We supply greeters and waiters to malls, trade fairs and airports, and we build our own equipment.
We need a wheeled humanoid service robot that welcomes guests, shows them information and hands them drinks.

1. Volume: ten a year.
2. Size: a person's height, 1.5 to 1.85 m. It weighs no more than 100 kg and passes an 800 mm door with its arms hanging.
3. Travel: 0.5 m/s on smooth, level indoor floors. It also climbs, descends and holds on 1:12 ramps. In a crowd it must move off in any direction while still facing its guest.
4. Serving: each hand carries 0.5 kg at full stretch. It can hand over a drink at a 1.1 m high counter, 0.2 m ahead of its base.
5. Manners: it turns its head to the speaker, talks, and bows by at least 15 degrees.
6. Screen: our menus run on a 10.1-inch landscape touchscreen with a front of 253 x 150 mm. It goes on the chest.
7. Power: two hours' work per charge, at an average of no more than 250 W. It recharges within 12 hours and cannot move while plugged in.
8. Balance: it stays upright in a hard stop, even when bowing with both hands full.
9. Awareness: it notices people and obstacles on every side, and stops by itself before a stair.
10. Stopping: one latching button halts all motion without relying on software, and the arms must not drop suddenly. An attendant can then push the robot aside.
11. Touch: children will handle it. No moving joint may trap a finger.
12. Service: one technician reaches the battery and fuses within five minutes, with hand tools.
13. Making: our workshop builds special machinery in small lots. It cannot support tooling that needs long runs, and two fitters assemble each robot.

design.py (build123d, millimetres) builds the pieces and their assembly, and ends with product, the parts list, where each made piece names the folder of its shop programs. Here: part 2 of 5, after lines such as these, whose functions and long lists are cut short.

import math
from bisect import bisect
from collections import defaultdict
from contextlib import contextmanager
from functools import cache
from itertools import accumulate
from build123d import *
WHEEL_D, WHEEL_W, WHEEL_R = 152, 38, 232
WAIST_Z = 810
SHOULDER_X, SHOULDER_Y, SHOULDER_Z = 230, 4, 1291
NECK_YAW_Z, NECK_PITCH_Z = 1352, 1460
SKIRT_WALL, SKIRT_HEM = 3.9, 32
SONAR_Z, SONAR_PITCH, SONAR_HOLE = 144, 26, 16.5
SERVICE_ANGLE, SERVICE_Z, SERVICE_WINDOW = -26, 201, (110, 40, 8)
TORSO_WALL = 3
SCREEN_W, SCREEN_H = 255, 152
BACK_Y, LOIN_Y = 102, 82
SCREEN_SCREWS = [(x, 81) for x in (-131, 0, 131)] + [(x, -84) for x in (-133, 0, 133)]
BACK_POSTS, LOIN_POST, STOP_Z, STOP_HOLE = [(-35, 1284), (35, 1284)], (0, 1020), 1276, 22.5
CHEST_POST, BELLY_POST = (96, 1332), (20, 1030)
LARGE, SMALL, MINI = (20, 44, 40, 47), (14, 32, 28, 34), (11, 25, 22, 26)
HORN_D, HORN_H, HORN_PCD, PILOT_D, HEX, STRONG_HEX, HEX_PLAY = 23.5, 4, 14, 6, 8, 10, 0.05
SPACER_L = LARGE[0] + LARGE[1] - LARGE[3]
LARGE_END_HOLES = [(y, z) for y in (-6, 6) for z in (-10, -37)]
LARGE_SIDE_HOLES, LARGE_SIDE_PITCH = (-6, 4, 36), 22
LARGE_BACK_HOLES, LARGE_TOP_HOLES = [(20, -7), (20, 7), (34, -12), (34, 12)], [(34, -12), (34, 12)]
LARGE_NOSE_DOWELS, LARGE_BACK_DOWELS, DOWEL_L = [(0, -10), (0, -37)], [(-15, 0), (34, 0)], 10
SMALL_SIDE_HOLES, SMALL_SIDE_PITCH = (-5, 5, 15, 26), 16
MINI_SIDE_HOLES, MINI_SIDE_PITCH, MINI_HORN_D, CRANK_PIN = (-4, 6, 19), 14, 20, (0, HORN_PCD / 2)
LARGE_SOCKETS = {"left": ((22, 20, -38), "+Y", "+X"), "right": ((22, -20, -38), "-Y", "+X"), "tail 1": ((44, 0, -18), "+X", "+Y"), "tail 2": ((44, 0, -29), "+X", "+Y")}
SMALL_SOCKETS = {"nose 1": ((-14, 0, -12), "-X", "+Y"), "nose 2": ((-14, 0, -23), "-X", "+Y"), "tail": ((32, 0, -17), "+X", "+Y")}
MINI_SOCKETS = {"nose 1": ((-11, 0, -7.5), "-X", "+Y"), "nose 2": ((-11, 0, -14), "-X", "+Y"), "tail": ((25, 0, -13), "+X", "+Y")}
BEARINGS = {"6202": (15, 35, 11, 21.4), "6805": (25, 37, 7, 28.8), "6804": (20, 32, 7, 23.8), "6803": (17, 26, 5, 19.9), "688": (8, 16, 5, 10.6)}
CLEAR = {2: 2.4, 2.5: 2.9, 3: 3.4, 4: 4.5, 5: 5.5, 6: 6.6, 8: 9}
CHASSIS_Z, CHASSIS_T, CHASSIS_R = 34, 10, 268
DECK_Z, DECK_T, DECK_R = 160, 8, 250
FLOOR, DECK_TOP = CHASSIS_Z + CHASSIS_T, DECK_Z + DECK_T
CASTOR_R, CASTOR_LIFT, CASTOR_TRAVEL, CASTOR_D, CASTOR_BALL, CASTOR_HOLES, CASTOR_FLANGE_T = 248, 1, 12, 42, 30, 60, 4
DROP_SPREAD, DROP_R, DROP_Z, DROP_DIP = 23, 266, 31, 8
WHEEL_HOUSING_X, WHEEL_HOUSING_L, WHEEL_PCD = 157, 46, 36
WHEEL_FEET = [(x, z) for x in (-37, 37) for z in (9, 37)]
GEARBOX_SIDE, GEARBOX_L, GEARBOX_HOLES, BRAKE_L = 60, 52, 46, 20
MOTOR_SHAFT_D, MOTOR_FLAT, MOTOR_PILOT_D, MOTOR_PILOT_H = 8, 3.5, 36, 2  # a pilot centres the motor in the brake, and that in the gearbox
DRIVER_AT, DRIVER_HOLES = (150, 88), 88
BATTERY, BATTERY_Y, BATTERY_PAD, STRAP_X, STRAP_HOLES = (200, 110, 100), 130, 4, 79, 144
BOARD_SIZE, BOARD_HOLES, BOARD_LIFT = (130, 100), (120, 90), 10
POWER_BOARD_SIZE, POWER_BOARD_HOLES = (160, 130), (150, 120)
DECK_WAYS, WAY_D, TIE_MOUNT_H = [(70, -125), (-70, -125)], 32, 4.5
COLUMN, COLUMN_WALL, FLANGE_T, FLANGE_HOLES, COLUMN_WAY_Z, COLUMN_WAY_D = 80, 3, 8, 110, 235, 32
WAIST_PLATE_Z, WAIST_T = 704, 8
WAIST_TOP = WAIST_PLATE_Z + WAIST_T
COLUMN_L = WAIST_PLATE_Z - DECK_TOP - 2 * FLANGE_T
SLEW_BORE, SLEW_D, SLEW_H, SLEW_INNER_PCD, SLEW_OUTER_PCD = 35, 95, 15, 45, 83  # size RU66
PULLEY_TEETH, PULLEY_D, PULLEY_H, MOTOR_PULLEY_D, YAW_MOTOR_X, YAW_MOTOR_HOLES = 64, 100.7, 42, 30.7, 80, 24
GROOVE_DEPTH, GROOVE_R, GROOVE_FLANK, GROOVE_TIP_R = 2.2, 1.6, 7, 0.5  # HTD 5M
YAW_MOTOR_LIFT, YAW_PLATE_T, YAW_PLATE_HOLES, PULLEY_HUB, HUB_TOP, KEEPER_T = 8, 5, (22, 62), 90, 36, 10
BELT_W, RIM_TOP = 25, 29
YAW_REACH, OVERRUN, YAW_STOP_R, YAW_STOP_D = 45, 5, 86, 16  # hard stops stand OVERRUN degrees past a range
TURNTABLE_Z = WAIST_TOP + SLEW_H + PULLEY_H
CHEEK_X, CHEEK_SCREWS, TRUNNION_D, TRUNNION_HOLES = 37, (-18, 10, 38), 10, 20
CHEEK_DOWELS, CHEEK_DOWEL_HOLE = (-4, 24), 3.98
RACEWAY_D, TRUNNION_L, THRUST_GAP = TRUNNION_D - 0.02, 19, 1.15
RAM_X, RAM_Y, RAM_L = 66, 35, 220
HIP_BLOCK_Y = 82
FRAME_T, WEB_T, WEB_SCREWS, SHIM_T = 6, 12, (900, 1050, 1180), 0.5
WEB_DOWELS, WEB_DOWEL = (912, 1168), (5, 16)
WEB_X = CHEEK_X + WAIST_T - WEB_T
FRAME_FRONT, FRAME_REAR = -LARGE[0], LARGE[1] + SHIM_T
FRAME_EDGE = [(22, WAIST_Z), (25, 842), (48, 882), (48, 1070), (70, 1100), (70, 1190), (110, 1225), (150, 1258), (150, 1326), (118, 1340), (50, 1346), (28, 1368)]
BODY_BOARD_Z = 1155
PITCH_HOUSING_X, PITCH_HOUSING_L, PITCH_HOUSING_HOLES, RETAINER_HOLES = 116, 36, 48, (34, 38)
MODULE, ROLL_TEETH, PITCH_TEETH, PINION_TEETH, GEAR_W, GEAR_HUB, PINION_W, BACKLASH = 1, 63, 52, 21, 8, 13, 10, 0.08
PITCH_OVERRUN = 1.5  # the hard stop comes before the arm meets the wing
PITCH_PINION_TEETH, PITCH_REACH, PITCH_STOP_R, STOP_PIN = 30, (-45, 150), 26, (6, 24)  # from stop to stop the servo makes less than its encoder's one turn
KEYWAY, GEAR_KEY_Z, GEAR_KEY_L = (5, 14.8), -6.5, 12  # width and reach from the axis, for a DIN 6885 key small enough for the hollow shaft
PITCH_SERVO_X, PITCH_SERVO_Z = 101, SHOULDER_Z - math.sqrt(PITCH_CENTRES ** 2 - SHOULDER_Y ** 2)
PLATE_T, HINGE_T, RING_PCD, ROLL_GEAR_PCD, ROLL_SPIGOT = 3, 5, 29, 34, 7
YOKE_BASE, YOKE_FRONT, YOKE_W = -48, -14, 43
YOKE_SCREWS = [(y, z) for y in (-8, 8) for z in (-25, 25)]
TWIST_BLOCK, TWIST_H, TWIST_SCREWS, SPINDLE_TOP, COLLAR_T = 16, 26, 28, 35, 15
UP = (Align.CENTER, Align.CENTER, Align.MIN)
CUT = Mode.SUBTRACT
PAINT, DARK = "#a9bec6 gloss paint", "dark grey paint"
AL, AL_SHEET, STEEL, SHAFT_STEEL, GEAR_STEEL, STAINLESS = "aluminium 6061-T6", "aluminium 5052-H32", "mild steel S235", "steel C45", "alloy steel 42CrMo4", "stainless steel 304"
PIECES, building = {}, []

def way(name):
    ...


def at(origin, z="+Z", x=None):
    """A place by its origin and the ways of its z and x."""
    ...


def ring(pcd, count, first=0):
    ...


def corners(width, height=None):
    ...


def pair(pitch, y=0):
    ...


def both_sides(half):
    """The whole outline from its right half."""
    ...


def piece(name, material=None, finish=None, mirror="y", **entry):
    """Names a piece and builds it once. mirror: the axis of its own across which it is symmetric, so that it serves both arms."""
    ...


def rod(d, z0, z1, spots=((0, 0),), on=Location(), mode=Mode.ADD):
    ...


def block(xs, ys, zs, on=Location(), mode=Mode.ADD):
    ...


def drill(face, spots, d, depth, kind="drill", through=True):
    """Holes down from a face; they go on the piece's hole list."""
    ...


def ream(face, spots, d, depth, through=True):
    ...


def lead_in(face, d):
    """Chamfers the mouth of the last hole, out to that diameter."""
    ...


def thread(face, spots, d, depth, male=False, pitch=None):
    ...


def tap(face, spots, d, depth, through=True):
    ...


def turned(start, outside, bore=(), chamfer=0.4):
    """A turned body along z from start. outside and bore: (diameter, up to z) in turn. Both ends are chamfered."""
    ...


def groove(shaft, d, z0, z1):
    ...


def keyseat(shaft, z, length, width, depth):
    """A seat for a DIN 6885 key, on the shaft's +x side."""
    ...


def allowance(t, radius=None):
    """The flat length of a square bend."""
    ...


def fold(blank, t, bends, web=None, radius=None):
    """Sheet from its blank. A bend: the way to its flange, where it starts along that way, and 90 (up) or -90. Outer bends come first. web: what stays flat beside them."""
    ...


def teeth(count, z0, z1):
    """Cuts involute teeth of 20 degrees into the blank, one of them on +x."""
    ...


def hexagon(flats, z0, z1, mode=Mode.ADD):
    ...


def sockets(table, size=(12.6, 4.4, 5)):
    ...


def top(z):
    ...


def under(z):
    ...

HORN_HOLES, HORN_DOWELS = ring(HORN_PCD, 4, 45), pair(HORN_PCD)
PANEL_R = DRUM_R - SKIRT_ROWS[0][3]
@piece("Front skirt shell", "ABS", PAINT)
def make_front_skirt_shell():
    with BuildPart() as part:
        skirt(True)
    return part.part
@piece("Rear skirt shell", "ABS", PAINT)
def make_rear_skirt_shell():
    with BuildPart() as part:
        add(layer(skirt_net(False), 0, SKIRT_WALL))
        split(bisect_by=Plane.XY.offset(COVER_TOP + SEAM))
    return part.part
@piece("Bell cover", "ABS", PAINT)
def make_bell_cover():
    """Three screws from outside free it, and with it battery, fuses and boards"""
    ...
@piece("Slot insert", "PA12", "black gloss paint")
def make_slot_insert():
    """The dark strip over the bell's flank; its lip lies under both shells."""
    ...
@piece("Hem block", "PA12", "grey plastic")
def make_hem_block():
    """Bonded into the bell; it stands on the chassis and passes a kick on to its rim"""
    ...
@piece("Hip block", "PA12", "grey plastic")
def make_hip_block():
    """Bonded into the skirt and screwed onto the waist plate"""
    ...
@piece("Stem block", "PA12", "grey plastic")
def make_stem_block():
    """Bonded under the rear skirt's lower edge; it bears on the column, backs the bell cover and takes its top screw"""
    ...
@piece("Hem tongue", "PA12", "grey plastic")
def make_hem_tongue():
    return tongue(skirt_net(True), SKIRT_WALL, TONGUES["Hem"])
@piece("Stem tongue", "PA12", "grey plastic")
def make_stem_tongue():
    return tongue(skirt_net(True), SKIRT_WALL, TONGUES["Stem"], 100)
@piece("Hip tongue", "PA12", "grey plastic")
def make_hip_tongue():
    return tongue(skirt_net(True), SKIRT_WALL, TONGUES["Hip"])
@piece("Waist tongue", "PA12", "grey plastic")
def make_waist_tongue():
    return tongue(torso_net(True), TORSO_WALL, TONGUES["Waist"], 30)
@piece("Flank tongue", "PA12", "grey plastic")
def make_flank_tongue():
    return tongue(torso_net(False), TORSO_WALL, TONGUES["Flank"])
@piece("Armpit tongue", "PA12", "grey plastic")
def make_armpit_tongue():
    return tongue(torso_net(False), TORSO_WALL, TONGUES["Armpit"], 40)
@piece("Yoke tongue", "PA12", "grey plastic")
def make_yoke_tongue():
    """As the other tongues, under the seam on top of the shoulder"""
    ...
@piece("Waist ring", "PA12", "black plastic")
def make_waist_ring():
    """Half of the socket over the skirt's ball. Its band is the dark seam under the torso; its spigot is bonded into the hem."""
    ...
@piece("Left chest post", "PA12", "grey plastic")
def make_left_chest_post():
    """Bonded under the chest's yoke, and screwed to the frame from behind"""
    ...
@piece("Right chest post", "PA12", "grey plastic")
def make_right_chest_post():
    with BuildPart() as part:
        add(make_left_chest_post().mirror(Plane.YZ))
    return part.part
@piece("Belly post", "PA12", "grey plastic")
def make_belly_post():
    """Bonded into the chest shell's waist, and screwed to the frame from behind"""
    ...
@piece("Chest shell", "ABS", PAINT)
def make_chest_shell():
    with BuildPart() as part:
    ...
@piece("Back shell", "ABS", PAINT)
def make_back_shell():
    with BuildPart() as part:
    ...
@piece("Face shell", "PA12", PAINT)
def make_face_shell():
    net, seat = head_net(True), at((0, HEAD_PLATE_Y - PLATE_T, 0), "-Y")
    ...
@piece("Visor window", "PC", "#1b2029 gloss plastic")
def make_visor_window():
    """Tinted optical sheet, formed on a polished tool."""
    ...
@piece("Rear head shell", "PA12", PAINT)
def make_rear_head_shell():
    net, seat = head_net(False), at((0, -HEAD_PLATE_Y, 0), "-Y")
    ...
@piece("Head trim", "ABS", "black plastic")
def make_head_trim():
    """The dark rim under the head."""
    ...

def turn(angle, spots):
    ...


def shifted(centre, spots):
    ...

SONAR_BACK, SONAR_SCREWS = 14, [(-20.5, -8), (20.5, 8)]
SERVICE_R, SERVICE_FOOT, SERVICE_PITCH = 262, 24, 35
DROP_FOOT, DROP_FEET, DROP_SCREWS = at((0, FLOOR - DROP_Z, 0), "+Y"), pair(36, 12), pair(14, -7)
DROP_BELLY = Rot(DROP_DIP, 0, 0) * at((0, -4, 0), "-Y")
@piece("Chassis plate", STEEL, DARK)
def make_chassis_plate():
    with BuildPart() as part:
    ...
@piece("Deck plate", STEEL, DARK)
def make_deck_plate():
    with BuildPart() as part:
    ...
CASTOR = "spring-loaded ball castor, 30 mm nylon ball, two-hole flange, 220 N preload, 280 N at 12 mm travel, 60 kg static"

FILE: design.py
@piece("Anti-tip castor", STEEL, "zinc steel", bought=CASTOR, grams=300)
def make_anti_tip_castor():
    """The barrel with its spring; its flange bears under the chassis."""
    with BuildPart() as part:
        with BuildSketch():
            SlotOverall(CASTOR_HOLES + 18, CASTOR_D - 2)
        extrude(amount=-CASTOR_FLANGE_T)
        turned(-8, [(CASTOR_D, 60)], chamfer=1)
        rod(CASTOR_BALL + 5.1, -8, 4, mode=CUT)
        rod(CASTOR_BALL + 8.1, 4, 20 + CASTOR_TRAVEL, mode=CUT)
        rod(CLEAR[6], -CASTOR_FLANGE_T, 0, pair(CASTOR_HOLES), mode=CUT)
    return part.part


@piece("Castor plunger", "PA6", "white plastic", bought=CASTOR, grams=90)
def make_castor_plunger():
    """The ball and the cup in which it rolls are drawn as one"""
    ball = CASTOR_LIFT + CASTOR_BALL / 2 - CHASSIS_Z
    with BuildPart() as part:
        turned(ball - 4, [(CASTOR_BALL + 5, 4), (CASTOR_BALL + 8, 20)], chamfer=1)
        with Locations(top(ball)):
            Sphere(CASTOR_BALL / 2)
    return part.part


def post(d, length, screw, depth):
    with BuildPart() as part:
        turned(0, [(d, length)])
        tap(top(length), [(0, 0)], screw, depth, through=False)
        tap(under(0), [(0, 0)], screw, depth, through=False)
    return part.part


@piece("Deck post", "free-cutting steel 11SMnPb30", "zinc steel")
def make_deck_post():
    return post(24, DECK_Z - FLOOR, 8, 16)


def sleeve(d, bore, length):
    with BuildPart() as part:
        turned(0, [(d, length)], [(bore, length)], 0.2 if bore > 10 and length > 5 else 0)
    return part.part


def bearing_seat(number, mouth, depth, lip):
    """A seat bored down from z = mouth, with a lip under it that touches the outer ring only."""
    _, d, _, inner = BEARINGS[number]
    building[-1].seat = (d, mouth, depth, opening := round((d + inner) / 2), lip)
    rod(d, mouth - depth, mouth, mode=CUT)
    rod(opening, mouth - depth - lip, mouth, mode=CUT)
    with Locations(top(mouth - 0.5)):
        Cone(d / 2, d / 2 + 0.5, 0.5, align=UP, mode=CUT)


@piece("Wheel housing", AL, "aluminium")
def make_wheel_housing():
    """Its z points from the wheel toward the gearbox."""
    drop = WHEEL_D / 2 - FLOOR
    with BuildPart() as part:
        with BuildSketch() as outline:
            Polygon(*both_sides([(45, -drop), (45, -8), (30, 30)]), align=None)
            fillet(outline.vertices().filter_by(lambda v: v.Y > -drop), 6)
        extrude(amount=WHEEL_HOUSING_L)
        bearing_seat("6202", WHEEL_HOUSING_L, WHEEL_HOUSING_L - 2, 2)
        drill(top(WHEEL_HOUSING_L), corners(GEARBOX_HOLES), CLEAR[5], WHEEL_HOUSING_L)
        tap(at((0, -drop, 0), "-Y"), WHEEL_FEET, 6, 12, through=False)
    return part.part


@piece("Wheel bearing spacer", AL, "aluminium")
def make_wheel_bearing_spacer():
    return sleeve(34.8, 29, 17)


@piece("Wheel axle", SHAFT_STEEL, "blackened steel")
def make_wheel_axle():
    """z = 0 is the housing's inner face."""
    flange = WHEEL_R - WHEEL_W / 2 - WHEEL_HOUSING_X
    with BuildPart() as part:
        turned(-20, [(11.98, 1), (15, WHEEL_HOUSING_L - 2), (20, flange - 8), (48, flange), (19.95, flange + 6)])
        groove(15, 14.3, 3.9, 5)  # DIN 471
        keyseat(12, -10, 16, 4, 2.5)
        tap(top(flange), ring(WHEEL_PCD, 4, 45), 5, 8)
    return part.part


@piece("Omni wheel", "rubber", "dark grey rubber", bought="double-row omni wheel 152 x 38, polyurethane rollers, 60 kg", grams=1300)
def make_omni_wheel():
    """Free polyurethane rollers on an aluminium hub, drawn as one piece of rubber"""
    r, roller, half = WHEEL_D / 2, WHEEL_W / 4 - 0.5, 17
    end = math.sqrt(r * r - half * half)
    with BuildPart() as part:
        turned(0, [(106, WHEEL_W)], [(20, 8), (56, WHEEL_W)])
        rod(CLEAR[5], 0, 8, ring(WHEEL_PCD, 4, 45), mode=CUT)
        for z, first in ((WHEEL_W / 4, 0), (WHEEL_W * 3 / 4, 22.5)):
            with BuildSketch(top(z - 5)):
                with PolarLocations(r / 2 + 21, 8, first + 22.5):
                    Rectangle(26, 10)
            extrude(amount=10)
            barrel = Face(Wire([Edge.make_three_point_arc((end, -half, z), (r, 0, z), (end, half, z)), *Wire.make_polygon(
                [(x, y, z) for x, y in ((end, half), (r - roller + 2, half), (r - roller + 2, 26), (r - roller, 26), (r - roller, -26), (r - roller + 2, -26), (r - roller + 2, -half), (end, -half))], False).edges()]))
            with PolarLocations(0, 8, first):
                add(Solid.revolve(barrel, 360, Axis((r - roller, 0, z), (0, 1, 0))))
    return part.part


GEARBOX = "planetary gearbox 60 mm, 20:1, 25 N m, keyed hollow output"
WHEEL_MOTOR = "brushless outrunner motor 5055, 24 V 120 W, 0.4 N m, with Hall sensors and encoder"
BRAKE = "spring-applied brake 24 V 6 W, 0.32 N m, hub with 8 mm D bore"


def square_body(z0, z1):
    with BuildSketch(top(z0), mode=Mode.PRIVATE) as outline:
        RectangleRounded(GEARBOX_SIDE, GEARBOX_SIDE, 6)
    extrude(outline.sketch, z1 - z0)


def pilot_seat(z):
    rod(MOTOR_PILOT_D, z, z + MOTOR_PILOT_H + 0.5, mode=CUT)


def pilot_spigot():
    turned(-1, [(MOTOR_PILOT_D - 0.02, MOTOR_PILOT_H)])


def d_bore(z0, z1):
    """For the motor's flatted shaft."""
    rod(MOTOR_SHAFT_D, z0, z1, mode=CUT)
    block((MOTOR_FLAT, 5), (-3, 3), (z0, z1))


@piece("Wheel gearbox case", SHAFT_STEEL, "blackened steel", bought=GEARBOX, grams=950)
def make_wheel_gearbox_case():
    with BuildPart() as part:
        square_body(-GEARBOX_L, 0)
        rod(34.96, 0, 4.8)
        rod(24, -GEARBOX_L, 5, mode=CUT)
        for z0, z1 in ((0, 5), (-34.05, -1.95), (3.95 - GEARBOX_L, -34.95)):
            rod(29, z0, z1, mode=CUT)
        pilot_seat(-GEARBOX_L)
        tap(top(0), corners(GEARBOX_HOLES), 5, 12)
        tap(under(-GEARBOX_L), corners(GEARBOX_HOLES), 5, 12)
    return part.part


@piece("Wheel gearbox carrier", SHAFT_STEEL, "steel", bought=GEARBOX, grams=150)
def make_wheel_gearbox_carrier():
    with BuildPart() as part:
        rod(28.9, -34, -2)
        rod(23.9, -2, 0)
        rod(12.2, -34, -24.9, mode=CUT)
        rod(12, -22, 0, mode=CUT)
        block((0, 7.8), (-2, 2), (-22, 0), mode=CUT)
    return part.part


@piece("Wheel gearbox sun", SHAFT_STEEL, "steel", bought=GEARBOX, grams=60)
def make_wheel_gearbox_sun():
    with BuildPart() as part:
        rod(28.9, 4 - GEARBOX_L, -35)
        rod(12, -35, -25)
        d_bore(4 - GEARBOX_L, -31)
    return part.part


@piece("Wheel brake", SHAFT_STEEL, "zinc steel", bought=BRAKE, grams=310)
def make_wheel_brake():
    with BuildPart() as part:
        square_body(-BRAKE_L, 0)
        pilot_spigot()
        pilot_seat(-BRAKE_L)
        rod(20, -BRAKE_L, MOTOR_PILOT_H, mode=CUT)
        rod(45, -12.05, -7.95, mode=CUT)
        rod(CLEAR[5], -BRAKE_L, 0, corners(GEARBOX_HOLES), mode=CUT)
        sockets({"coil": ((30, 0, -8), "+X", "+Y")}, (6.4, 5, 5))
    return part.part


@piece("Wheel brake hub", SHAFT_STEEL, "steel", bought=BRAKE, grams=40)
def make_wheel_brake_hub():
    """Hub and friction disc; the flat of the motor's shaft drives them."""
    with BuildPart() as part:
        turned(3 - BRAKE_L, [(18, -12), (44, -8), (18, -2)])
        d_bore(3 - BRAKE_L, -2)
    return part.part


@piece("Wheel motor stator", AL, "black aluminium", bought=WHEEL_MOTOR, grams=380)
def make_wheel_motor_stator():
    with BuildPart() as part:
        square_body(-10, 0)
        rod(41, -45, -10)
        pilot_spigot()
        rod(MOTOR_SHAFT_D + 0.06, -45, MOTOR_PILOT_H, mode=CUT)
        rod(CLEAR[5], -10, 0, corners(GEARBOX_HOLES), mode=CUT)
        sockets({"phases": ((30, 9, -5), "+X", "+Y")}, (12.4, 6, 6.5))
        sockets({"sensors": ((30, -9, -5), "+X", "+Y")}, (16.4, 5, 5))
    return part.part


@piece("Wheel motor rotor", SHAFT_STEEL, "steel", bought=WHEEL_MOTOR, grams=220)
def make_wheel_motor_rotor():
    with BuildPart() as part:
        rod(50, -50, -11)
        rod(42, -46, -11, mode=CUT)
        turned(-47, [(MOTOR_SHAFT_D - 0.02, BRAKE_L + 20)], chamfer=0.8)
        block((MOTOR_FLAT - 0.01, 5), (-3, 3), (MOTOR_PILOT_H + 0.5, BRAKE_L + 20), mode=CUT)  # one flat, through the brake's hub and into the sun
    return part.part


@piece("Wheel driver", AL, "black aluminium", bought="brushless servo driver 24 V 15 A, RS-485, with brake output, release input and two safe-torque-off inputs that also close the brake", grams=180)
def make_wheel_driver():
    with BuildPart() as part:
        block((-49, 49), (-25, 25), (0, 3))
        block((-38, 38), (-25, 25), (3, 24))
        rod(CLEAR[4], 0, 3, pair(DRIVER_HOLES), mode=CUT)
        sockets({"phases": ((-28, 14, 24), "+Z", "+X"), "coil": ((-28, -16, 24), "+Z", "+X"), "supply": ((24, 14, 24), "+Z", "+X")}, (12.4, 6, 6.5))
        sockets({"bus": ((0, 14, 24), "+Z", "+X")}, (14.4, 5, 5))
        sockets({"sensors": ((-28, -2, 24), "+Z", "+X")}, (16.4, 5, 5))
    return part.part


@piece("Drop sensor", "ABS", "black plastic", bought="laser time-of-flight distance sensor 5 V, 20 to 1000 mm, 2 degree beam, 100 Hz, analogue output", grams=5)
def make_drop_sensor():
    """It looks along z. A lost echo counts as a drop."""
    with BuildPart() as part:
        block((-10, 10), (-4, 4), (-18, 0))
        rod(4, -0.5, 0, pair(6), mode=CUT)
        rod(CLEAR[2], -8, 0, DROP_SCREWS, at((0, -4, 0), "-Y"), CUT)
        sockets({"out": ((0, 0, -18), "-Z", "+X")}, (8.4, 5, 5))
    return part.part


@piece("Drop sensor holder", "PA12", "black plastic")
def make_drop_sensor_holder():
    """It hangs in a notch of the chassis and aims the sensor out under the hem; y is up, z outward."""
    with BuildPart() as part:
        block((-10, 10), (0, FLOOR - DROP_Z + 3), (-17, 0))
        block((-11, 11), (-10, 4), (-25, 5), Rot(DROP_DIP, 0, 0), CUT)
        block((-23, 23), (7, 17), (0, 3), DROP_FOOT)
        rod(CLEAR[4], 0, 3, DROP_FEET, DROP_FOOT, CUT)
        rod(1.7, -16, 0, DROP_SCREWS, DROP_BELLY, CUT)
    return part.part


@piece("Sonar module", "ABS", "black plastic", bought="ultrasonic ranging module 5 V, 40 kHz, 45 x 20", grams=9)
def make_sonar_module():
    with BuildPart() as part:
        block((-23, 23), (-10.5, 10.5), (0, 1.6))
        rod(16, 1.6, 13.6, pair(SONAR_PITCH))
        block((-4.2, 4.2), (4, 10.5), (-6, 0))
        rod(CLEAR[2], 0, 1.6, SONAR_SCREWS, mode=CUT)
        sockets({"out": ((0, 10.5, -3), "+Y", "+X")}, (6.8, 4.6, 3.5))
    return part.part


@piece("Sonar holder", "PA12", "black plastic")
def make_sonar_holder():
    """Bonded behind the shell's holes, it sleeves sender and receiver apart; y is up, z outward."""
    inside = PANEL_R - SKIRT_WALL - 0.08
    with BuildPart() as part:
        block((-25, 25), (-12, 12), (1.6, SONAR_BACK))
        rod(2 * inside, -12, 12, on=at((0, 0, SONAR_BACK - PANEL_R), "+Y"), mode=Mode.INTERSECT)
        rod(SONAR_HOLE, 0, SONAR_BACK, pair(SONAR_PITCH), mode=CUT)
        rod(1.7, 0, 8, SONAR_SCREWS, mode=CUT)
    return part.part


@piece("Battery", "ABS", "#27508f plastic", bought="lithium-ion battery 22.2 V 35 Ah with management, protection, thermistor and a charge port fused at 7.5 A", grams=4800)
def make_battery():
    with BuildPart() as part:
        Box(*BATTERY, align=UP)
        fillet(part.edges(), 4)
        sockets({"out": ((BATTERY[0] / 2, -20, 70), "+X", "+Y")}, (16, 8.8, 2))
        sockets({"charge": ((BATTERY[0] / 2, -42, 70), "+X", "+Y")}, (10.8, 5.8, 2))
    return part.part


@piece("Battery tray", "steel DC01", DARK)
def make_battery_tray():
    start = BATTERY[0] / 2 - 1.5
    with BuildPart() as part:
        with BuildSketch(mode=Mode.PRIVATE) as blank:
            RectangleRounded(2 * (start + allowance(2) + 16), BATTERY[1], 4)
            with Locations(*pair(2 * STRAP_X)):
                RectangleRounded(20, STRAP_HOLES + 14, 4)
            with Locations(*corners(2 * STRAP_X, STRAP_HOLES)):
                Circle(CLEAR[4] / 2, mode=CUT)
        fold(blank.sketch, 2, [("+X", start, 90), ("-X", start, 90)])
    return part.part


@piece("Battery pad", "rubber EPDM", "black rubber", bought="self-adhesive sponge rubber strip 20 x 6, 100 long", grams=3)
def make_battery_pad():
    """As the strap squeezes it."""
    with BuildPart() as part:
        Box(20, 100, BATTERY_PAD, align=UP)
    return part.part


@piece("Battery strap", "steel DC01", DARK)
def make_battery_strap():
    shoulder = BATTERY[1] / 2 - 1.5
    ankle = shoulder + allowance(2) + BATTERY[2] + BATTERY_PAD - 6
    hole = ankle + allowance(2) + STRAP_HOLES / 2 - shoulder - 6
    with BuildPart() as part:
        with BuildSketch(mode=Mode.PRIVATE) as blank:
            RectangleRounded(20, 2 * hole + 14, 4)
            with Locations((0, hole), (0, -hole)):
                Circle(2.5, mode=CUT)
        fold(blank.sketch, 2, [("+Y", ankle, 90), ("-Y", ankle, 90), ("+Y", shoulder, -90), ("-Y", shoulder, -90)])
    return part.part


@piece("Service panel", "steel DC01", DARK)
def make_service_panel():
    """Its foot lies on the deck; the face, at y = 0, stands behind the window of the bell cover."""
    middle = -4 + allowance(2) + SERVICE_Z - DECK_TOP - 4
    with BuildPart() as part:
        with BuildSketch(mode=Mode.PRIVATE) as blank:
            with Locations((0, (middle + 24 - SERVICE_FOOT - 7) / 2)):
                RectangleRounded(SERVICE_WINDOW[0] + 8, middle + 24 + SERVICE_FOOT + 7, 4)
            with Locations(*pair(76, -SERVICE_FOOT)):
                Circle(CLEAR[4] / 2, mode=CUT)
            with Locations((0, middle), *pair(2 * SERVICE_PITCH, middle)):
                Circle(STOP_HOLE / 2, mode=CUT)
        fold(blank.sketch, 2, [("+Y", -4, 90)])
    return part.part


def panel_body(length):
    """The 22 mm barrel of a panel device, behind its collar."""
    rod(22, -12, 0)
    rod(20, -length, -12)
    rod(30, 0, 3)
    thread(top(0), [(0, 0)], 22, 12, male=True, pitch=1)


@piece("Isolator switch", "PA6", "red plastic", bought="rotary battery isolator switch 48 V 60 A, 22 mm", grams=70)
def make_isolator_switch():
    with BuildPart() as part:
        panel_body(30)
        block((-4, 4), (-13, 13), (3, 9))
        sockets({"terminals": ((10, 0, -21), "+X", "+Z")}, (13, 6, 5))
    return part.part


@piece("Charge socket", "PA6", "black plastic", bought="charging socket 30 V 10 A, 22 mm, with an NC contact that the plug opens", grams=30)
def make_charge_socket():
    with BuildPart() as part:
        panel_body(30)
        rod(15, -8, 3, mode=CUT)
        sockets({"terminals": ((0, -10, -21), "-Y", "+Z")}, (16, 4, 5))
    return part.part


@piece("Brake release switch", "PA6", "black plastic", bought="key switch 22 mm, one NO and one NC contact, 24 V 3 A", grams=50)
def make_brake_release_switch():
    with BuildPart() as part:
        panel_body(30)
        rod(20, 3, 8)
        block((-1, 1), (-4, 4), (3, 8), mode=CUT)
        sockets({"terminals": ((0, -10, -21), "-Y", "+Z")}, (16, 4, 5))
    return part.part


@piece("Stop button", "PA6", "red plastic", bought="emergency stop button 22 mm, latching, two NC contacts, 24 V 3 A", grams=45)
def make_stop_button():
    with BuildPart() as part:
        panel_body(26)
        turned(3, [(18, 12), (38, 22)], chamfer=2)
        sockets({"terminals": ((0, -10, -19), "-Y", "+Z")}, (12, 3, 5))
    return part.part


@piece("Panel nut", "PA6", "black plastic", bought="panel nut M22x1", grams=3)
def make_panel_nut():
    with BuildPart() as part:
        hexagon(26, 0, 5)
        rod(22, 0, 5, mode=CUT)
        thread(top(5), [(0, 0)], 22, 5, pitch=1)
    return part.part


@piece("Column tube", STEEL, DARK)
def make_column_tube():
    with BuildPart() as part:
        with BuildSketch():
            RectangleRounded(COLUMN, COLUMN, 2 * COLUMN_WALL)
            RectangleRounded(COLUMN - 2 * COLUMN_WALL, COLUMN - 2 * COLUMN_WALL, COLUMN_WALL, mode=CUT)
        extrude(amount=COLUMN_L)
        for side in ("+X", "-X"):
            drill(at(way(side) * COLUMN / 2 + Vector(0, 0, COLUMN_WAY_Z - DECK_TOP - FLANGE_T), side), [(0, 0)], COLUMN_WAY_D, COLUMN_WALL)
    return part.part


@piece("Column flange", STEEL, DARK)
def make_column_flange():
    with BuildPart() as part:
        with BuildSketch():
            RectangleRounded(FLANGE_HOLES + 24, FLANGE_HOLES + 24, 12)
            with PolarLocations(YAW_MOTOR_X, 4):
                Circle(25, mode=CUT)
            Circle(30, mode=CUT)
        extrude(amount=FLANGE_T)
        drill(top(FLANGE_T), corners(FLANGE_HOLES), CLEAR[8], FLANGE_T)
    return part.part


def board(size=BOARD_SIZE, holes=corners(*BOARD_HOLES)):
    with BuildPart() as part:
        with BuildSketch():
            Rectangle(*size)
            with Locations(*holes):
                Circle(1.6, mode=CUT)
        extrude(amount=1.6)
    return part.part


@piece("Power board", "FR4", "green plastic")
def make_power_board():
    return board(POWER_BOARD_SIZE, corners(*POWER_BOARD_HOLES))


@piece("Chassis board", "FR4", "green plastic")
def make_chassis_board():
    return board()


@piece("Body board", "FR4", "green plastic")
def make_body_board():
    return board(holes=corners(*BOARD_HOLES) + pair(21, -43))  # with the pegs of the Mini-Fit socket


@piece("Board spacer", "PA6", "white plastic", bought="nylon spacer 6 x 3.2 x 10", grams=0.3)
def make_board_spacer():
    return sleeve(6, 3.2, BOARD_LIFT)


@piece("Tie mount", "PA6", "white plastic", bought="adhesive cable tie mount 13 x 13", grams=0.5)
def make_tie_mount():
    with BuildPart() as part:
        Box(13, 13, 1.5, align=UP)
        Box(8, 5, TIE_MOUNT_H, align=UP)
        block((-2, 2), (-3, 3), (1.5, 3.2), mode=CUT)
    return part.part


def grommet(hole, grip):
    with BuildPart() as part:
        turned(-2, [(hole + 3, 0), (hole, grip), (hole + 3, grip + 2)], [(hole - 5, grip + 2)], 0.8)
    return part.part


@piece("Deck grommet", "rubber EPDM", "black rubber", bought="rubber grommet for a 32 mm hole, 8 mm panel", grams=5)
def make_deck_grommet():
    return grommet(WAY_D, DECK_T)


@piece("Column grommet", "rubber EPDM", "black rubber", bought="rubber grommet for a 32 mm hole, 3 mm panel", grams=3)
def make_column_grommet():
    return grommet(COLUMN_WAY_D, COLUMN_WALL)


# ================================================================ waist and torso frame

SLEW_INNER_HOLES, SLEW_OUTER_HOLES = ring(SLEW_INNER_PCD, 8, 22.5), ring(SLEW_OUTER_PCD, 8, 22.5)
KEEPER_SEATS = [Rot(0, 0, a) * at((PULLEY_HUB / 2, 0, HUB_TOP - 3.5), "+X") for a in (170, 190)]
YAW_STOPS = [s for side in (-1, 1) for s in turn(side * (YAW_REACH + OVERRUN + math.degrees(math.asin(YAW_STOP_D / YAW_STOP_R))), [(-YAW_STOP_R, 0)])]


@piece("Waist plate", STEEL, DARK)
def make_waist_plate():
    with BuildPart() as part:
        with BuildSketch() as outline:
            Polygon(*both_sides([(48, -90), (72, -66), (103, -40), (103, 40), (72, 66), (48, 90)]), align=None)
            fillet(outline.vertices(), 10)
            Circle(33, mode=CUT)
            with Locations((YAW_MOTOR_X + 15, 0)):
                RectangleRounded(80, 46, 20, mode=CUT)
        extrude(amount=WAIST_T)
        tap(top(WAIST_T), corners(FLANGE_HOLES), 8, WAIST_T)
        tap(top(WAIST_T), SLEW_OUTER_HOLES, 4, WAIST_T)
        tap(top(WAIST_T), corners(24, 2 * HIP_BLOCK_Y) + shifted((YAW_MOTOR_X, 0), corners(*YAW_PLATE_HOLES)), 5, WAIST_T)
        drill(top(WAIST_T), YAW_STOPS, CLEAR[8], WAIST_T)
    return part.part


@piece("Yaw stop post", "free-cutting steel 11SMnPb30", "zinc steel")
def make_yaw_stop_post():
    """The turntable's lug meets it while the motor's encoder is still within its one turn."""
    return post(YAW_STOP_D, TURNTABLE_Z + WAIST_T - WAIST_TOP, 8, 16)


SLEW = "crossed roller bearing 35 x 95 x 15 with mounting holes, sealed"
YAW_MOTOR = "servo gearmotor 42 mm, 24 V 30 W, planetary 32:1, 5 N m, spring-applied brake, absolute encoder, RS-485"
RAM = "linear actuator 24 V 1000 N, 50 mm stroke, self-locking lead screw, absolute encoder, limit switches, RS-485, spherical rod ends"


@piece("Turntable bearing outer ring", "bearing steel 100Cr6", "steel", bought=SLEW, grams=420)
def make_turntable_bearing_outer_ring():
    with BuildPart() as part:
        turned(0, [(SLEW_D, SLEW_H)], [(62.05, SLEW_H)])
        rod(CLEAR[4], 0, SLEW_H, SLEW_OUTER_HOLES, mode=CUT)
        rod(8, SLEW_H - 5, SLEW_H, SLEW_OUTER_HOLES, mode=CUT)
    return part.part


@piece("Turntable bearing inner ring", "bearing steel 100Cr6", "steel", bought=SLEW, grams=200)
def make_turntable_bearing_inner_ring():
    with BuildPart() as part:
        turned(0, [(62, SLEW_H)], [(SLEW_BORE, SLEW_H)])
        tap(top(SLEW_H), SLEW_INNER_HOLES, 4, SLEW_H)
    return part.part


@piece("Waist pulley", AL, "aluminium")
def make_waist_pulley():
    """HTD 5M, 64 teeth: round roots, flanks that open outward, rounded tips."""
    lean = math.radians(GROOVE_FLANK)
    flank = [(GROOVE_R * math.cos(lean) + s * math.sin(lean), s * math.cos(lean) - GROOVE_R * math.sin(lean)) for s in (0, GROOVE_DEPTH)]
    with BuildSketch() as gap:
        Circle(GROOVE_R)
        Polygon(*both_sides(flank), align=None)
    with BuildPart() as part:
        turned(-3, [(SLEW_BORE - 0.04, 0), (56, 2), (PULLEY_D, RIM_TOP), (PULLEY_HUB, HUB_TOP), (56, PULLEY_H)], [(30, PULLEY_H)])
        with BuildSketch(top(2), mode=Mode.PRIVATE) as rim:
            Circle(PULLEY_D / 2)
            with PolarLocations(PULLEY_D / 2 - GROOVE_DEPTH + GROOVE_R, PULLEY_TEETH):
                add(gap.sketch, rotation=-90, mode=CUT)
            fillet(rim.vertices().filter_by(lambda v: math.hypot(v.X, v.Y) > PULLEY_D / 2 - 0.01), GROOVE_TIP_R)
        building[-1].rim = rim.face()
        with BuildSketch(top(2)):
            Circle(PULLEY_D / 2 + 2)
            add(rim.face(), mode=CUT)
        extrude(amount=RIM_TOP - 2, mode=CUT)
        drill(top(PULLEY_H), SLEW_INNER_HOLES, CLEAR[4], PULLEY_H)
        for seat in KEEPER_SEATS:
            tap(seat, [(0, 0)], 3, 8, through=False)
    return part.part


@piece("Belt keeper", "PA12", "grey plastic")
def make_belt_keeper():
    """It keeps both ends of the belt in the pulley's grooves, so a belt is changed with the torso in place."""
    hub, back = PULLEY_HUB / 2, PULLEY_D / 2 + 1.8
    with BuildPart() as part:
        with BuildSketch(Plane.XZ.rotated((0, 0, 160))):
            Polygon((hub, RIM_TOP + 0.3), (back, RIM_TOP + 0.3), (back, 3), (back + 5, 3), (back + 5, HUB_TOP - 0.3), (hub, HUB_TOP - 0.3), align=None)
        revolve(axis=Axis.Z, revolution_arc=40)
        for seat in KEEPER_SEATS:
            rod(CLEAR[3], -1, KEEPER_T, on=seat, mode=CUT)
            block((-4, 4), (-4, 4), (KEEPER_T, KEEPER_T + 5), seat, CUT)
    return part.part


@piece("Waist motor plate", STEEL, "zinc steel")
def make_waist_motor_plate():
    """It holds the motor close under the belt."""
    with BuildPart() as part:
        with BuildSketch():
            RectangleRounded(44, YAW_PLATE_HOLES[1] + 18, 5)
            Circle(13.2, mode=CUT)
            with Locations(*corners(*YAW_PLATE_HOLES)):
                SlotOverall(10, 5.8, mode=CUT)
        extrude(amount=YAW_PLATE_T)
        drill(top(YAW_PLATE_T), corners(YAW_MOTOR_HOLES), CLEAR[4], YAW_PLATE_T)
    return part.part


@piece("Waist motor spacer", AL, "aluminium")
def make_waist_motor_spacer():
    return sleeve(12, CLEAR[5], YAW_MOTOR_LIFT)


@piece("Waist motor case", AL, "black aluminium", bought=YAW_MOTOR, grams=620)
def make_waist_motor_case():
    with BuildPart() as part:
        turned(-115, [(38, -45), (42, 0), (26, 2)])
        rod(10.1, -12, 2, mode=CUT)
        tap(top(0), corners(YAW_MOTOR_HOLES), 4, 9)
        sockets({"bus": ((-6, 0, -115), "-Z", "+Y")})
    return part.part


@piece("Waist motor shaft", SHAFT_STEEL, "steel", bought=YAW_MOTOR, grams=20)
def make_waist_motor_shaft():
    with BuildPart() as part:
        rod(10, -12, 34)
        block((4, 6), (-4, 4), (8, 34), mode=CUT)
    return part.part


@piece("Motor pulley", AL, "aluminium", bought="flanged pulley HTD 5M, 20 teeth, 25 mm wide, 10 mm D bore, with set screws", grams=55)
def make_motor_pulley():
    with BuildPart() as part:
        turned(8, [(36, 9.5), (MOTOR_PULLEY_D, BELT_W + 11.5), (36, BELT_W + 13)], [(10, BELT_W + 13)], 0)
        block((4, 6), (-4, 4), (8, BELT_W + 13))
    return part.part


@piece("Waist belt", "rubber", "black rubber", bought="open-ended toothed belt HTD 5M, polyurethane with steel cords, 25 mm wide, 385 long", grams=45)
def make_waist_belt():
    """Its ends butt under the keeper; drawn closed and without teeth"""
    lean = math.asin((PULLEY_D - MOTOR_PULLEY_D) / 2 / YAW_MOTOR_X)
    with BuildPart() as part:
        with BuildSketch():
            for more, mode in ((1.8, Mode.ADD), (0, CUT)):
                big, small = PULLEY_D / 2 + more, MOTOR_PULLEY_D / 2 + more
                (ax, ay), (bx, by) = ((x + r * math.sin(lean), r * math.cos(lean)) for x, r in ((0, big), (YAW_MOTOR_X, small)))
                with BuildLine():
                    ThreePointArc((ax, ay), (-big, 0), (ax, -ay))
                    Line((ax, -ay), (bx, -by))
                    ThreePointArc((bx, -by), (YAW_MOTOR_X + small, 0), (bx, by))
                    Line((bx, by), (ax, ay))
                make_face(mode=mode)
        extrude(amount=BELT_W)
    return part.part


@piece("Turntable plate", STEEL, "zinc steel")
def make_turntable_plate():
    with BuildPart() as part:
        with BuildSketch():
            with Locations((0, 9)):
                RectangleRounded(2 * (CHEEK_X + WAIST_T + 4), 82, 6)
            with Locations((-YAW_STOP_R / 2 - 6, 0)):
                RectangleRounded(YAW_STOP_R, YAW_STOP_D, 3)  # the stop lug
            Circle(15, mode=CUT)
        extrude(amount=WAIST_T)
        ream(top(WAIST_T), [s for y in CHEEK_DOWELS for s in pair(2 * CHEEK_X + WAIST_T, y)], CHEEK_DOWEL_HOLE, WAIST_T)
        drill(top(WAIST_T), SLEW_INNER_HOLES, CLEAR[4], WAIST_T)
        drill(top(WAIST_T), [s for y in CHEEK_SCREWS for s in pair(2 * CHEEK_X + WAIST_T, y)], CLEAR[5], WAIST_T)
    return part.part


@piece("Waist cheek", STEEL, "zinc steel", mirror="z")
def make_waist_cheek():
    """One side of the lower yoke, round the pitch axis; x points back. It stands on a milled foot, from which its bore is set."""
    foot = TURNTABLE_Z + WAIST_T - WAIST_Z
    with BuildPart() as part:
        with BuildSketch() as outline:
            Polygon((-28, foot), (48, foot), (48, 15), (-17, 15), align=None)
            fillet(outline.vertices().group_by(Axis.Y)[-1], 12)
        extrude(amount=WAIST_T)
        ream(top(WAIST_T), [(0, 0)], TRUNNION_D, WAIST_T)
        tap(top(WAIST_T), pair(TRUNNION_HOLES), 4, WAIST_T)
        tap(top(WAIST_T), [(RAM_Y, 0)], 8, WAIST_T)
        tap(at((0, foot, WAIST_T / 2), "-Y"), [(x, 0) for x in CHEEK_SCREWS], 5, 10, through=False)
        ream(at((0, foot, WAIST_T / 2), "-Y"), [(x, 0) for x in CHEEK_DOWELS], CHEEK_DOWEL_HOLE, 6.5, through=False)
    return part.part


CROSS_SIZE = (2 * (CHEEK_X - THRUST_GAP), FRAME_REAR - FRAME_FRONT - 2 * THRUST_GAP)
CROSS_FACES = [at(way(side) * (reach - THRUST_GAP), side) for side, reach in (("+X", CHEEK_X), ("-X", CHEEK_X), ("-Y", -FRAME_FRONT), ("+Y", FRAME_REAR))]

@piece("Waist cross", "aluminium 7075-T6", "aluminium")
def make_waist_cross():
    """The loom climbs through its middle."""
    with BuildPart() as part:
        with BuildSketch():
            with Locations((0, (FRAME_FRONT + FRAME_REAR) / 2)):
                RectangleRounded(*CROSS_SIZE, 8)
                RectangleRounded(40, 40, 9, mode=CUT)
        extrude(amount=13, both=True)
        for near, far, length in zip(CROSS_FACES[::2], CROSS_FACES[1::2], CROSS_SIZE):
            drill(far, [(0, 0)], 13.8, length / 2)
            lead_in(far, 15)
            ream(near, [(0, 0)], 13.96, length)  # both needle seats in line, tight for drawn cups in light metal
            lead_in(near, 15)
    return part.part


@piece("Needle bearing", "bearing steel 100Cr6", "steel", bought="drawn cup needle bearing HK1010", grams=4)
def make_needle_bearing():
    return sleeve(14, 10.02, 10)


@piece("Thrust washer", "phosphor bronze", "bronze", bought="thrust washer 10 x 20 x 1, PTFE on bronze", grams=2)
def make_thrust_washer():
    return sleeve(20, 10.2, 1)


@piece("Trunnion pin", "case-hardening steel 16MnCr5", "steel")
def make_trunnion_pin():
    """Case-hardened and ground: the needles run on it."""
    with BuildPart() as part:
        turned(-3, [(29, 0), (RACEWAY_D, TRUNNION_L)])
        drill(under(-3), pair(TRUNNION_HOLES), CLEAR[4], 3)
    return part.part


def rod_eye(z):
    rod(24, -4.5, 4.5, on=at((0, 0, z), "+X"))
    with Locations(at((0, 0, z), "+X")):
        Sphere(8, mode=CUT)


@piece("Waist actuator body", AL, "aluminium", bought=RAM, grams=560, mirror="x")
def make_waist_actuator_body():
    with BuildPart() as part:
        turned(66, [(26, 125), (34, RAM_L - 18), (8, RAM_L - 9)])
        rod(14.1, 66, 145, mode=CUT)
        rod_eye(RAM_L)
        block((-9, 9), (-25, -10), (RAM_L - 40, RAM_L - 22))
        sockets({"bus": ((0, -21, RAM_L - 22), "+Z", "+X")})
    return part.part


@piece("Waist actuator rod", STAINLESS, "steel", bought=RAM, grams=130)
def make_waist_actuator_rod():
    with BuildPart() as part:
        turned(9, [(8, 20), (14, 120)])
        rod_eye(0)
    return part.part


@piece("Rod end ball", "bearing steel 100Cr6", "steel", bought=RAM, grams=10)
def make_rod_end_ball():
    with BuildPart() as part:
        Sphere(7.96)
        rod(16, -6, 6, mode=Mode.INTERSECT)
        rod(8.05, -6, 6, mode=CUT)
    return part.part


@piece("Rod end spacer", GEAR_STEEL, "blackened steel")
def make_rod_end_spacer():
    """Its wide foot takes the ram's moment."""
    length = RAM_X - 6 - CHEEK_X - WAIST_T
    with BuildPart() as part:
        turned(0, [(18, length - 4), (13, length)], [(8.2, length)], 0)
    return part.part


PITCH_HOUSING_SCREWS = shifted((0, SHOULDER_Z), corners(2 * PITCH_HOUSING_X + PITCH_HOUSING_L + 4, PITCH_HOUSING_HOLES))
PITCH_SERVO_SCREWS, PITCH_SERVO_DOWELS = ([(side * (PITCH_SERVO_X + z), PITCH_SERVO_Z + y) for side in (-1, 1) for y, z in holes] for holes in (LARGE_END_HOLES, LARGE_NOSE_DOWELS))
FRAME_SCREWS, FRAME_DOWELS = ([s for z in heights for s in pair(2 * WEB_X + WEB_T, z)] for heights in (WEB_SCREWS, WEB_DOWELS))
CHEST_SCREWS = [s for x, z in (CHEST_POST, BELLY_POST) for s in pair(2 * x, z)]
FRAME_WINDOWS = [(0, 1240, 56, 36), (0, 1150, 44, 60), (0, 1068, 44, 50), (0, 972, 44, 56), (0, 902, 40, 56)]
FRAME_TIE_HOLES = shifted((0, 1236), corners(70, 12)) + shifted((0, 1076), corners(58, 12)) + pair(16, 1265) + pair(40, 1265)


def frame_plate():
    """y is the height above the floor. Each arm's gear slides in along a slot."""
    with BuildSketch(mode=Mode.PRIVATE) as outline:
        Polygon(*both_sides(FRAME_EDGE), align=None)
        fillet(outline.vertices().filter_by(lambda v: v.Y > WAIST_Z), 6)
        with Locations((0, WAIST_Z)):
            Circle(FRAME_EDGE[0][0])
        for x, z, width, height in FRAME_WINDOWS:
            with Locations((x, z)):
                RectangleRounded(width, height, 12, mode=CUT)
        with Locations(*pair(2 * (PITCH_HOUSING_X + 22), SHOULDER_Z)):
            RectangleRounded(80, 30, 3, mode=CUT)
        with Locations(*FRAME_TIE_HOLES):
            Circle(3, mode=CUT)
    extrude(outline.sketch, FRAME_T)
    face = top(FRAME_T)
    ream(face, [(0, WAIST_Z)], TRUNNION_D, FRAME_T)
    tap(face, pair(TRUNNION_HOLES, WAIST_Z), 4, FRAME_T)
    tap(face, shifted((0, BODY_BOARD_Z), corners(*BOARD_HOLES)), 3, FRAME_T)
    ream(face, FRAME_DOWELS, WEB_DOWEL[0], FRAME_T)
    drill(face, FRAME_SCREWS, CLEAR[5], FRAME_T)
    drill(face, PITCH_SERVO_SCREWS + shifted((0, NECK_YAW_Z), LARGE_END_HOLES + pair(TWIST_SCREWS, TWIST_BLOCK / 2)), CLEAR[3], FRAME_T)
    return face


@piece("Torso frame plate", AL, "aluminium")
def make_torso_frame_plate():
    """The front plate; its reamed holes set the centres of the pitch gears."""
    with BuildPart() as part:
        face = frame_plate()
        ream(face, PITCH_HOUSING_SCREWS, 6, FRAME_T)
        ream(face, PITCH_SERVO_DOWELS, 2.98, FRAME_T)
        drill(face, CHEST_SCREWS, CLEAR[5], FRAME_T)
    return part.part


@piece("Rear frame plate", AL, "aluminium")
def make_rear_frame_plate():
    with BuildPart() as part:
        face = frame_plate()
        drill(face, PITCH_HOUSING_SCREWS, CLEAR[5], FRAME_T)
        drill(face, [*BACK_POSTS, LOIN_POST], CLEAR[4], FRAME_T)
        drill(face, CHEST_SCREWS, 11, FRAME_T)  # for the chest's screws and their driver
    return part.part


@piece("Servo shim", STAINLESS, "stainless steel", mirror="x")
def make_servo_shim():
    """Between a servo's tail and the rear plate; its thickness is chosen to suit the case."""
    with BuildPart() as part:
        with BuildSketch():
            with Locations((0, -LARGE[3] / 2)):
                RectangleRounded(24, 38, 3)
            with Locations(*LARGE_END_HOLES):
                Circle(CLEAR[3] / 2, mode=CUT)
        extrude(amount=SHIM_T)
    return part.part


@piece("Torso frame web", AL, "aluminium", mirror="z")
def make_torso_frame_web():
    """Its milled edges space the frame plates, and its dowels keep their trunnion bores in line."""
    with BuildPart() as part:
        with BuildSketch():
            Polygon((FRAME_FRONT, 886), (FRAME_REAR, 886), (FRAME_REAR, 1194), (FRAME_FRONT, 1194), align=None)
            with Locations((12, 960), (12, 1115)):
                RectangleRounded(36, 90, 12, mode=CUT)
        extrude(amount=WEB_T)
        tap(top(WEB_T), [(RAM_Y, WAIST_Z + RAM_L)], 8, WEB_T)
        for x, side in ((FRAME_FRONT, "-X"), (FRAME_REAR, "+X")):
            tap(at((x, 0, WEB_T / 2), side), [(z, 0) for z in WEB_SCREWS], 5, 12, through=False)
            ream(at((x, 0, WEB_T / 2), side), [(z, 0) for z in WEB_DOWELS], WEB_DOWEL[0] - 0.02, WEB_DOWEL[1] - FRAME_T, through=False)
    return part.part


@piece("Back post", AL, "aluminium")
def make_back_post():
    return post(12, BACK_Y - TORSO_WALL - FRAME_REAR - FRAME_T, 4, 9)


@piece("Loin post", AL, "aluminium")
def make_loin_post():
    return post(12, LOIN_Y - TORSO_WALL - FRAME_REAR - FRAME_T, 4, 9)


@piece("Touchscreen", "glass", "#26343f gloss plastic", bought="open-frame touchscreen 10.1 inch, 9 to 36 V 7 W, HDMI, USB touch", grams=750)
def make_touchscreen():
    """Glass and its tapped steel frame are drawn as one"""
    with BuildPart() as part:
        with BuildSketch(top(-0.5)):
            RectangleRounded(SCREEN_W - 2, SCREEN_H - 2, 3)
        extrude(amount=-5)
        block((-112, 112), (-63.5, 63.5), (-2, 0), mode=CUT)  # the glass inside its bezel
        block((-136, 136), (-88, 84), (-TORSO_WALL - 6, -TORSO_WALL - 1.5))
        block((-136, 136), (-88, 70), (-TORSO_WALL - 2, -TORSO_WALL - 0.08))
        block((-72, 72), (-55, 55), (-30, -TORSO_WALL))
        tap(top(-TORSO_WALL), SCREEN_SCREWS, 3, 6)
        sockets({"video": ((72, 20, -22), "+X", "+Y")}, (15, 5.6, 9.5))
        sockets({"usb": ((-72, 20, -22), "-X", "+Y")}, (9, 3.4, 7))
        sockets({"supply": ((-16, 20, -30), "-Z", "+X")}, (7.9, 6.2, 5.5))
    return part.part


@piece("Computer", AL, "black aluminium", bought="fanless computer 9 to 36 V 25 W with wireless module", grams=650)
def make_computer():
    with BuildPart() as part:
        block((-65, 65), (-50, 50), (0, 2))
        block((-54, 54), (-50, 50), (2, 30))
        with GridLocations(8, 0, 13, 1):
            block((-1, 1), (-50, 50), (30, 36))
        rod(CLEAR[3], 0, 2, corners(*BOARD_HOLES), mode=CUT)
        sockets({"camera": ((10, 50, 16), "+Y", "+X"), "screen": ((-40, 50, 16), "+Y", "+X")}, (13, 6, 12.5))
        sockets({"video": ((40, 50, 16), "+Y", "+X")}, (15, 5.6, 9.5))
        sockets({"link": ((0, -50, 14), "-Y", "+X")}, (15.4, 6.2, 5.5))
    return part.part


# ================================================================ servos

LARGE_SERVO = "bus servo 24 V, 4 N m rated, 12 N m stall, steel gears 320:1, 12-bit magnetic encoder, RS-485"
STRONG_SERVO = "bus servo 24 V, 6.8 N m rated, 20 N m stall, steel gears 550:1, 12-bit magnetic encoder, RS-485"  # the large servo's case and motor
SMALL_SERVO = "bus servo 24 V, 1.5 N m rated, 4.5 N m stall, steel gears 250:1, 12-bit magnetic encoder, RS-485"
MINI_SERVO = "bus servo 24 V, 0.6 N m rated, 1.8 N m stall, steel gears 290:1, 12-bit magnetic encoder, RS-485"


def servo_case(size, columns, pitch):
    """The output stands on z = 0, the tail points along x."""
    nose, tail, width, height = size
    with BuildSketch(Pos((tail - nose) / 2, 0, -height), mode=Mode.PRIVATE) as outline:
        RectangleRounded(nose + tail, width, 4)
    extrude(outline.sketch, height)
    rod(20.1, -4, 0, mode=CUT)
    tap(under(-height), [(0, 0)], 4, 10.5)
    for side in ("+Y", "-Y"):
        tap(at(way(side) * width / 2 - Vector(0, 0, height / 2), side), [(x, k * pitch / 2) for x in columns for k in (-1, 1)], 3, 7)


def dowel_seats(face, spots, depth):
    """A hole, and a slot that points at it"""
    hole, slot = spots
    rod(3, -depth, 0, [hole], face, CUT)
    with BuildSketch(face * Pos(*slot), mode=Mode.PRIVATE) as seat:
        SlotOverall(4, 3, rotation=90 * (hole[0] == slot[0]))
    extrude(seat.sketch, -depth, mode=CUT)


def large_case():
    nose, tail, _, height = LARGE
    with BuildPart() as part:
        servo_case(LARGE, LARGE_SIDE_HOLES, LARGE_SIDE_PITCH)
        tap(at((-nose, 0, 0), "-X", "-Y"), LARGE_END_HOLES, 3, 7)
        tap(at((tail, 0, 0), "+X"), LARGE_END_HOLES, 3, 7)
        tap(under(-height), LARGE_BACK_HOLES, 3, 7)
        tap(top(0), LARGE_TOP_HOLES, 3, 7)
        dowel_seats(under(-height), LARGE_BACK_DOWELS, 7.5)
        dowel_seats(at((-nose, 0, 0), "-X", "-Y"), LARGE_NOSE_DOWELS, 6)
        sockets(LARGE_SOCKETS, (16.4, 9, 7.5))
    return part.part


@piece("Large servo case", AL, "#34363a paint", bought=LARGE_SERVO, grams=270)
def make_large_servo_case():
    return large_case()


@piece("Strong servo case", AL, "#34363a paint", bought=STRONG_SERVO, grams=280)
def make_strong_servo_case():
    return large_case()


@piece("Small servo case", AL, "#34363a paint", bought=SMALL_SERVO, grams=90)
def make_small_servo_case():
    with BuildPart() as part:
        servo_case(SMALL, SMALL_SIDE_HOLES, SMALL_SIDE_PITCH)
        sockets(SMALL_SOCKETS)
    return part.part


@piece("Mini servo case", AL, "#34363a paint", bought=MINI_SERVO, grams=45)
def make_mini_servo_case():
    with BuildPart() as part:
        servo_case(MINI, MINI_SIDE_HOLES, MINI_SIDE_PITCH)
        sockets(MINI_SOCKETS)
    return part.part


def horn(dowels=()):
    with BuildPart() as part:
        turned(-4, [(20, 0.5), (HORN_D, HORN_H)], chamfer=0)
        rod(PILOT_D, 0, HORN_H, mode=CUT)
        tap(top(HORN_H), HORN_HOLES, 3, 7.5)
        if dowels:
            dowel_seats(top(HORN_H), dowels, 6)
    return part.part


def hex_shaft(shoulder, flats=HEX):
    with BuildPart() as part:
        turned(-4, [(20, 0), (flats + 4, shoulder)], chamfer=0)
        hexagon(flats, shoulder, shoulder + PINION_W - 0.3)
        tap(top(shoulder + PINION_W - 0.3), [(0, 0)], 4, 9)
    return part.part


@piece("Large servo horn", SHAFT_STEEL, "steel", bought=LARGE_SERVO, grams=20)
def make_large_servo_horn():
    return horn()


@piece("Strong servo horn", SHAFT_STEEL, "steel", bought=STRONG_SERVO, grams=20)
def make_strong_servo_horn():
    return horn(HORN_DOWELS)


@piece("Small servo horn", AL, "aluminium", bought=SMALL_SERVO, grams=8)
def make_small_servo_horn():
    return horn()


@piece("Mini servo horn", AL, "aluminium", bought=MINI_SERVO, grams=5)
def make_mini_servo_horn():
    with BuildPart() as part:
        rod(MINI_HORN_D, -4, HORN_H)
        tap(top(HORN_H), HORN_HOLES, 3, 7.5)
    return part.part


@piece("Large servo shaft", SHAFT_STEEL, "steel", bought=LARGE_SERVO, grams=15)
def make_large_servo_shaft():
    return hex_shaft(1)


@piece("Strong servo shaft", SHAFT_STEEL, "steel", bought=STRONG_SERVO, grams=18)
def make_strong_servo_shaft():
    return hex_shaft(1, STRONG_HEX)


@piece("Servo spacer", AL, "aluminium")
def make_servo_spacer():
    return sleeve(7, CLEAR[3], SPACER_L)


# ================================================================ shoulders

def pinion(count, flats):
    with BuildPart() as part:
        turned(0, [(MODULE * (count + 2), PINION_W)], [(flats, PINION_W)], 0)
        teeth(count, 0, PINION_W)
        hexagon(flats + HEX_PLAY, 0, PINION_W, CUT)
    return part.part


@piece("Pinion", GEAR_STEEL, "blackened steel")
def make_pinion():
    return pinion(PINION_TEETH, HEX)


@piece("Pitch pinion", GEAR_STEEL, "blackened steel")
def make_pitch_pinion():
    return pinion(PITCH_PINION_TEETH, STRONG_HEX)


@piece("Pitch gear", GEAR_STEEL, "blackened steel")
def make_pitch_gear():
    with BuildPart() as part:
        turned(0, [(MODULE * (PITCH_TEETH + 2), GEAR_W), (33, GEAR_HUB - 0.8), (28.5, GEAR_HUB)], [(25, GEAR_HUB)])
        teeth(PITCH_TEETH, 0, GEAR_W)
        block((0, KEYWAY[1]), (-KEYWAY[0] / 2, KEYWAY[0] / 2), (0, GEAR_HUB), mode=CUT)
    return part.part


@piece("Roll gear", GEAR_STEEL, "blackened steel")
def make_roll_gear():
    """It is fast on the yoke, and the pinion walks round it; its spigot retains the bearings"""
    with BuildPart() as part:
        turned(0, [(MODULE * (ROLL_TEETH + 2), GEAR_W), (25.96, GEAR_W + 2.8)], [(22, GEAR_W + 2.8)])
        teeth(ROLL_TEETH, 0, GEAR_W)
        drill(under(0), ring(ROLL_GEAR_PCD, 6, 30), CLEAR[3], GEAR_W)
    return part.part


# A pin in the shaft's flange swings between two in the housing; in the middle of the range it points ahead
PITCH_SWING = (PITCH_REACH[1] - PITCH_REACH[0]) / 2 + PITCH_OVERRUN + 2 * math.degrees(math.asin(STOP_PIN[0] / 2 / PITCH_STOP_R))
PITCH_STOPS, PITCH_DOGS = ([s for side in (1, -1) for s in turn(side * angle, [(-PITCH_STOP_R, 0)])] for angle in (PITCH_SWING, sum(PITCH_REACH) / 2))


@piece("Shoulder housing", AL, "aluminium")
def make_shoulder_housing():
    """Its z points into the chest, its x back"""
    front, rear = FRAME_FRONT - SHOULDER_Y, FRAME_REAR - SHOULDER_Y - 0.1  # it slides in between the plates
    with BuildPart() as part:
        with BuildSketch():
            with Locations(((front + rear) / 2, 0)):
                RectangleRounded(rear - front, PITCH_HOUSING_HOLES + 14, 2)
        extrude(amount=PITCH_HOUSING_L)
        bearing_seat("6805", PITCH_HOUSING_L, PITCH_HOUSING_L - 2, 2)
        tap(top(PITCH_HOUSING_L), corners(*RETAINER_HOLES), 3, 7.5, through=False)
        ahead, behind = (at((x, 0, PITCH_HOUSING_L / 2 - 2), side) for x, side in ((front, "-X"), (rear, "+X")))
        tap(behind, pair(PITCH_HOUSING_HOLES), 5, 12, through=False)
        ream(ahead, pair(PITCH_HOUSING_HOLES), 6, 4.5, through=False)
        tap(ahead * top(-5), pair(PITCH_HOUSING_HOLES), 5, 11, through=False)
        ream(under(0), PITCH_STOPS, STOP_PIN[0] - 0.02, STOP_PIN[1] / 2, through=False)
    return part.part


@piece("Shoulder bearing spacer", AL, "aluminium")
def make_shoulder_bearing_spacer():
    return sleeve(36.8, 33, PITCH_HOUSING_L - 16.2)


@piece("Bearing retainer", AL_SHEET, "aluminium")
def make_bearing_retainer():
    with BuildPart() as part:
        with BuildSketch():
            RectangleRounded(RETAINER_HOLES[0] + 10, RETAINER_HOLES[1] + 10, 5)
            Circle(17.2, mode=CUT)
            RectangleRounded(38, KEYWAY[0] + 2, 1, mode=CUT)  # the key lifts out here
            with Locations(*corners(*RETAINER_HOLES)):
                Circle(CLEAR[3] / 2, mode=CUT)
        extrude(amount=2)
    return part.part


PITCH_SHAFT, PITCH_SHAFT_END = at((PITCH_HOUSING_X - SHOULDER_X, 0, 0), "+X"), SHOULDER_X + YOKE_BASE - PITCH_HOUSING_X


@piece("Shoulder shaft", SHAFT_STEEL, "blackened steel")
def make_shoulder_shaft():
    """Hollow for the arm's lead; z = 0 is the housing's inner face."""
    with BuildPart() as part:
        turned(-17, [(24.97, 0), (25, PITCH_HOUSING_L - 2), (28.5, PITCH_SHAFT_END - 8), (64, PITCH_SHAFT_END)], [(14, PITCH_SHAFT_END)])
        groove(25, 23.9, -GEAR_HUB - 1.3, -GEAR_HUB)  # DIN 471
        keyseat(25, GEAR_KEY_Z, GEAR_KEY_L, KEYWAY[0], 3)
        drill(top(PITCH_SHAFT_END), YOKE_SCREWS, CLEAR[4], 8)
        ream(top(PITCH_SHAFT_END), PITCH_DOGS, STOP_PIN[0] - 0.02, 8)  # one for each side
    return part.part


YOKE_WAY_X = -33


@piece("Left shoulder yoke", AL, "#4a4b4f anodised aluminium")
def make_left_shoulder_yoke():
    return shoulder_yoke(1)


@piece("Right shoulder yoke", AL, "#4a4b4f anodised aluminium", mirror="x")
def make_right_shoulder_yoke():
    return shoulder_yoke(-1)
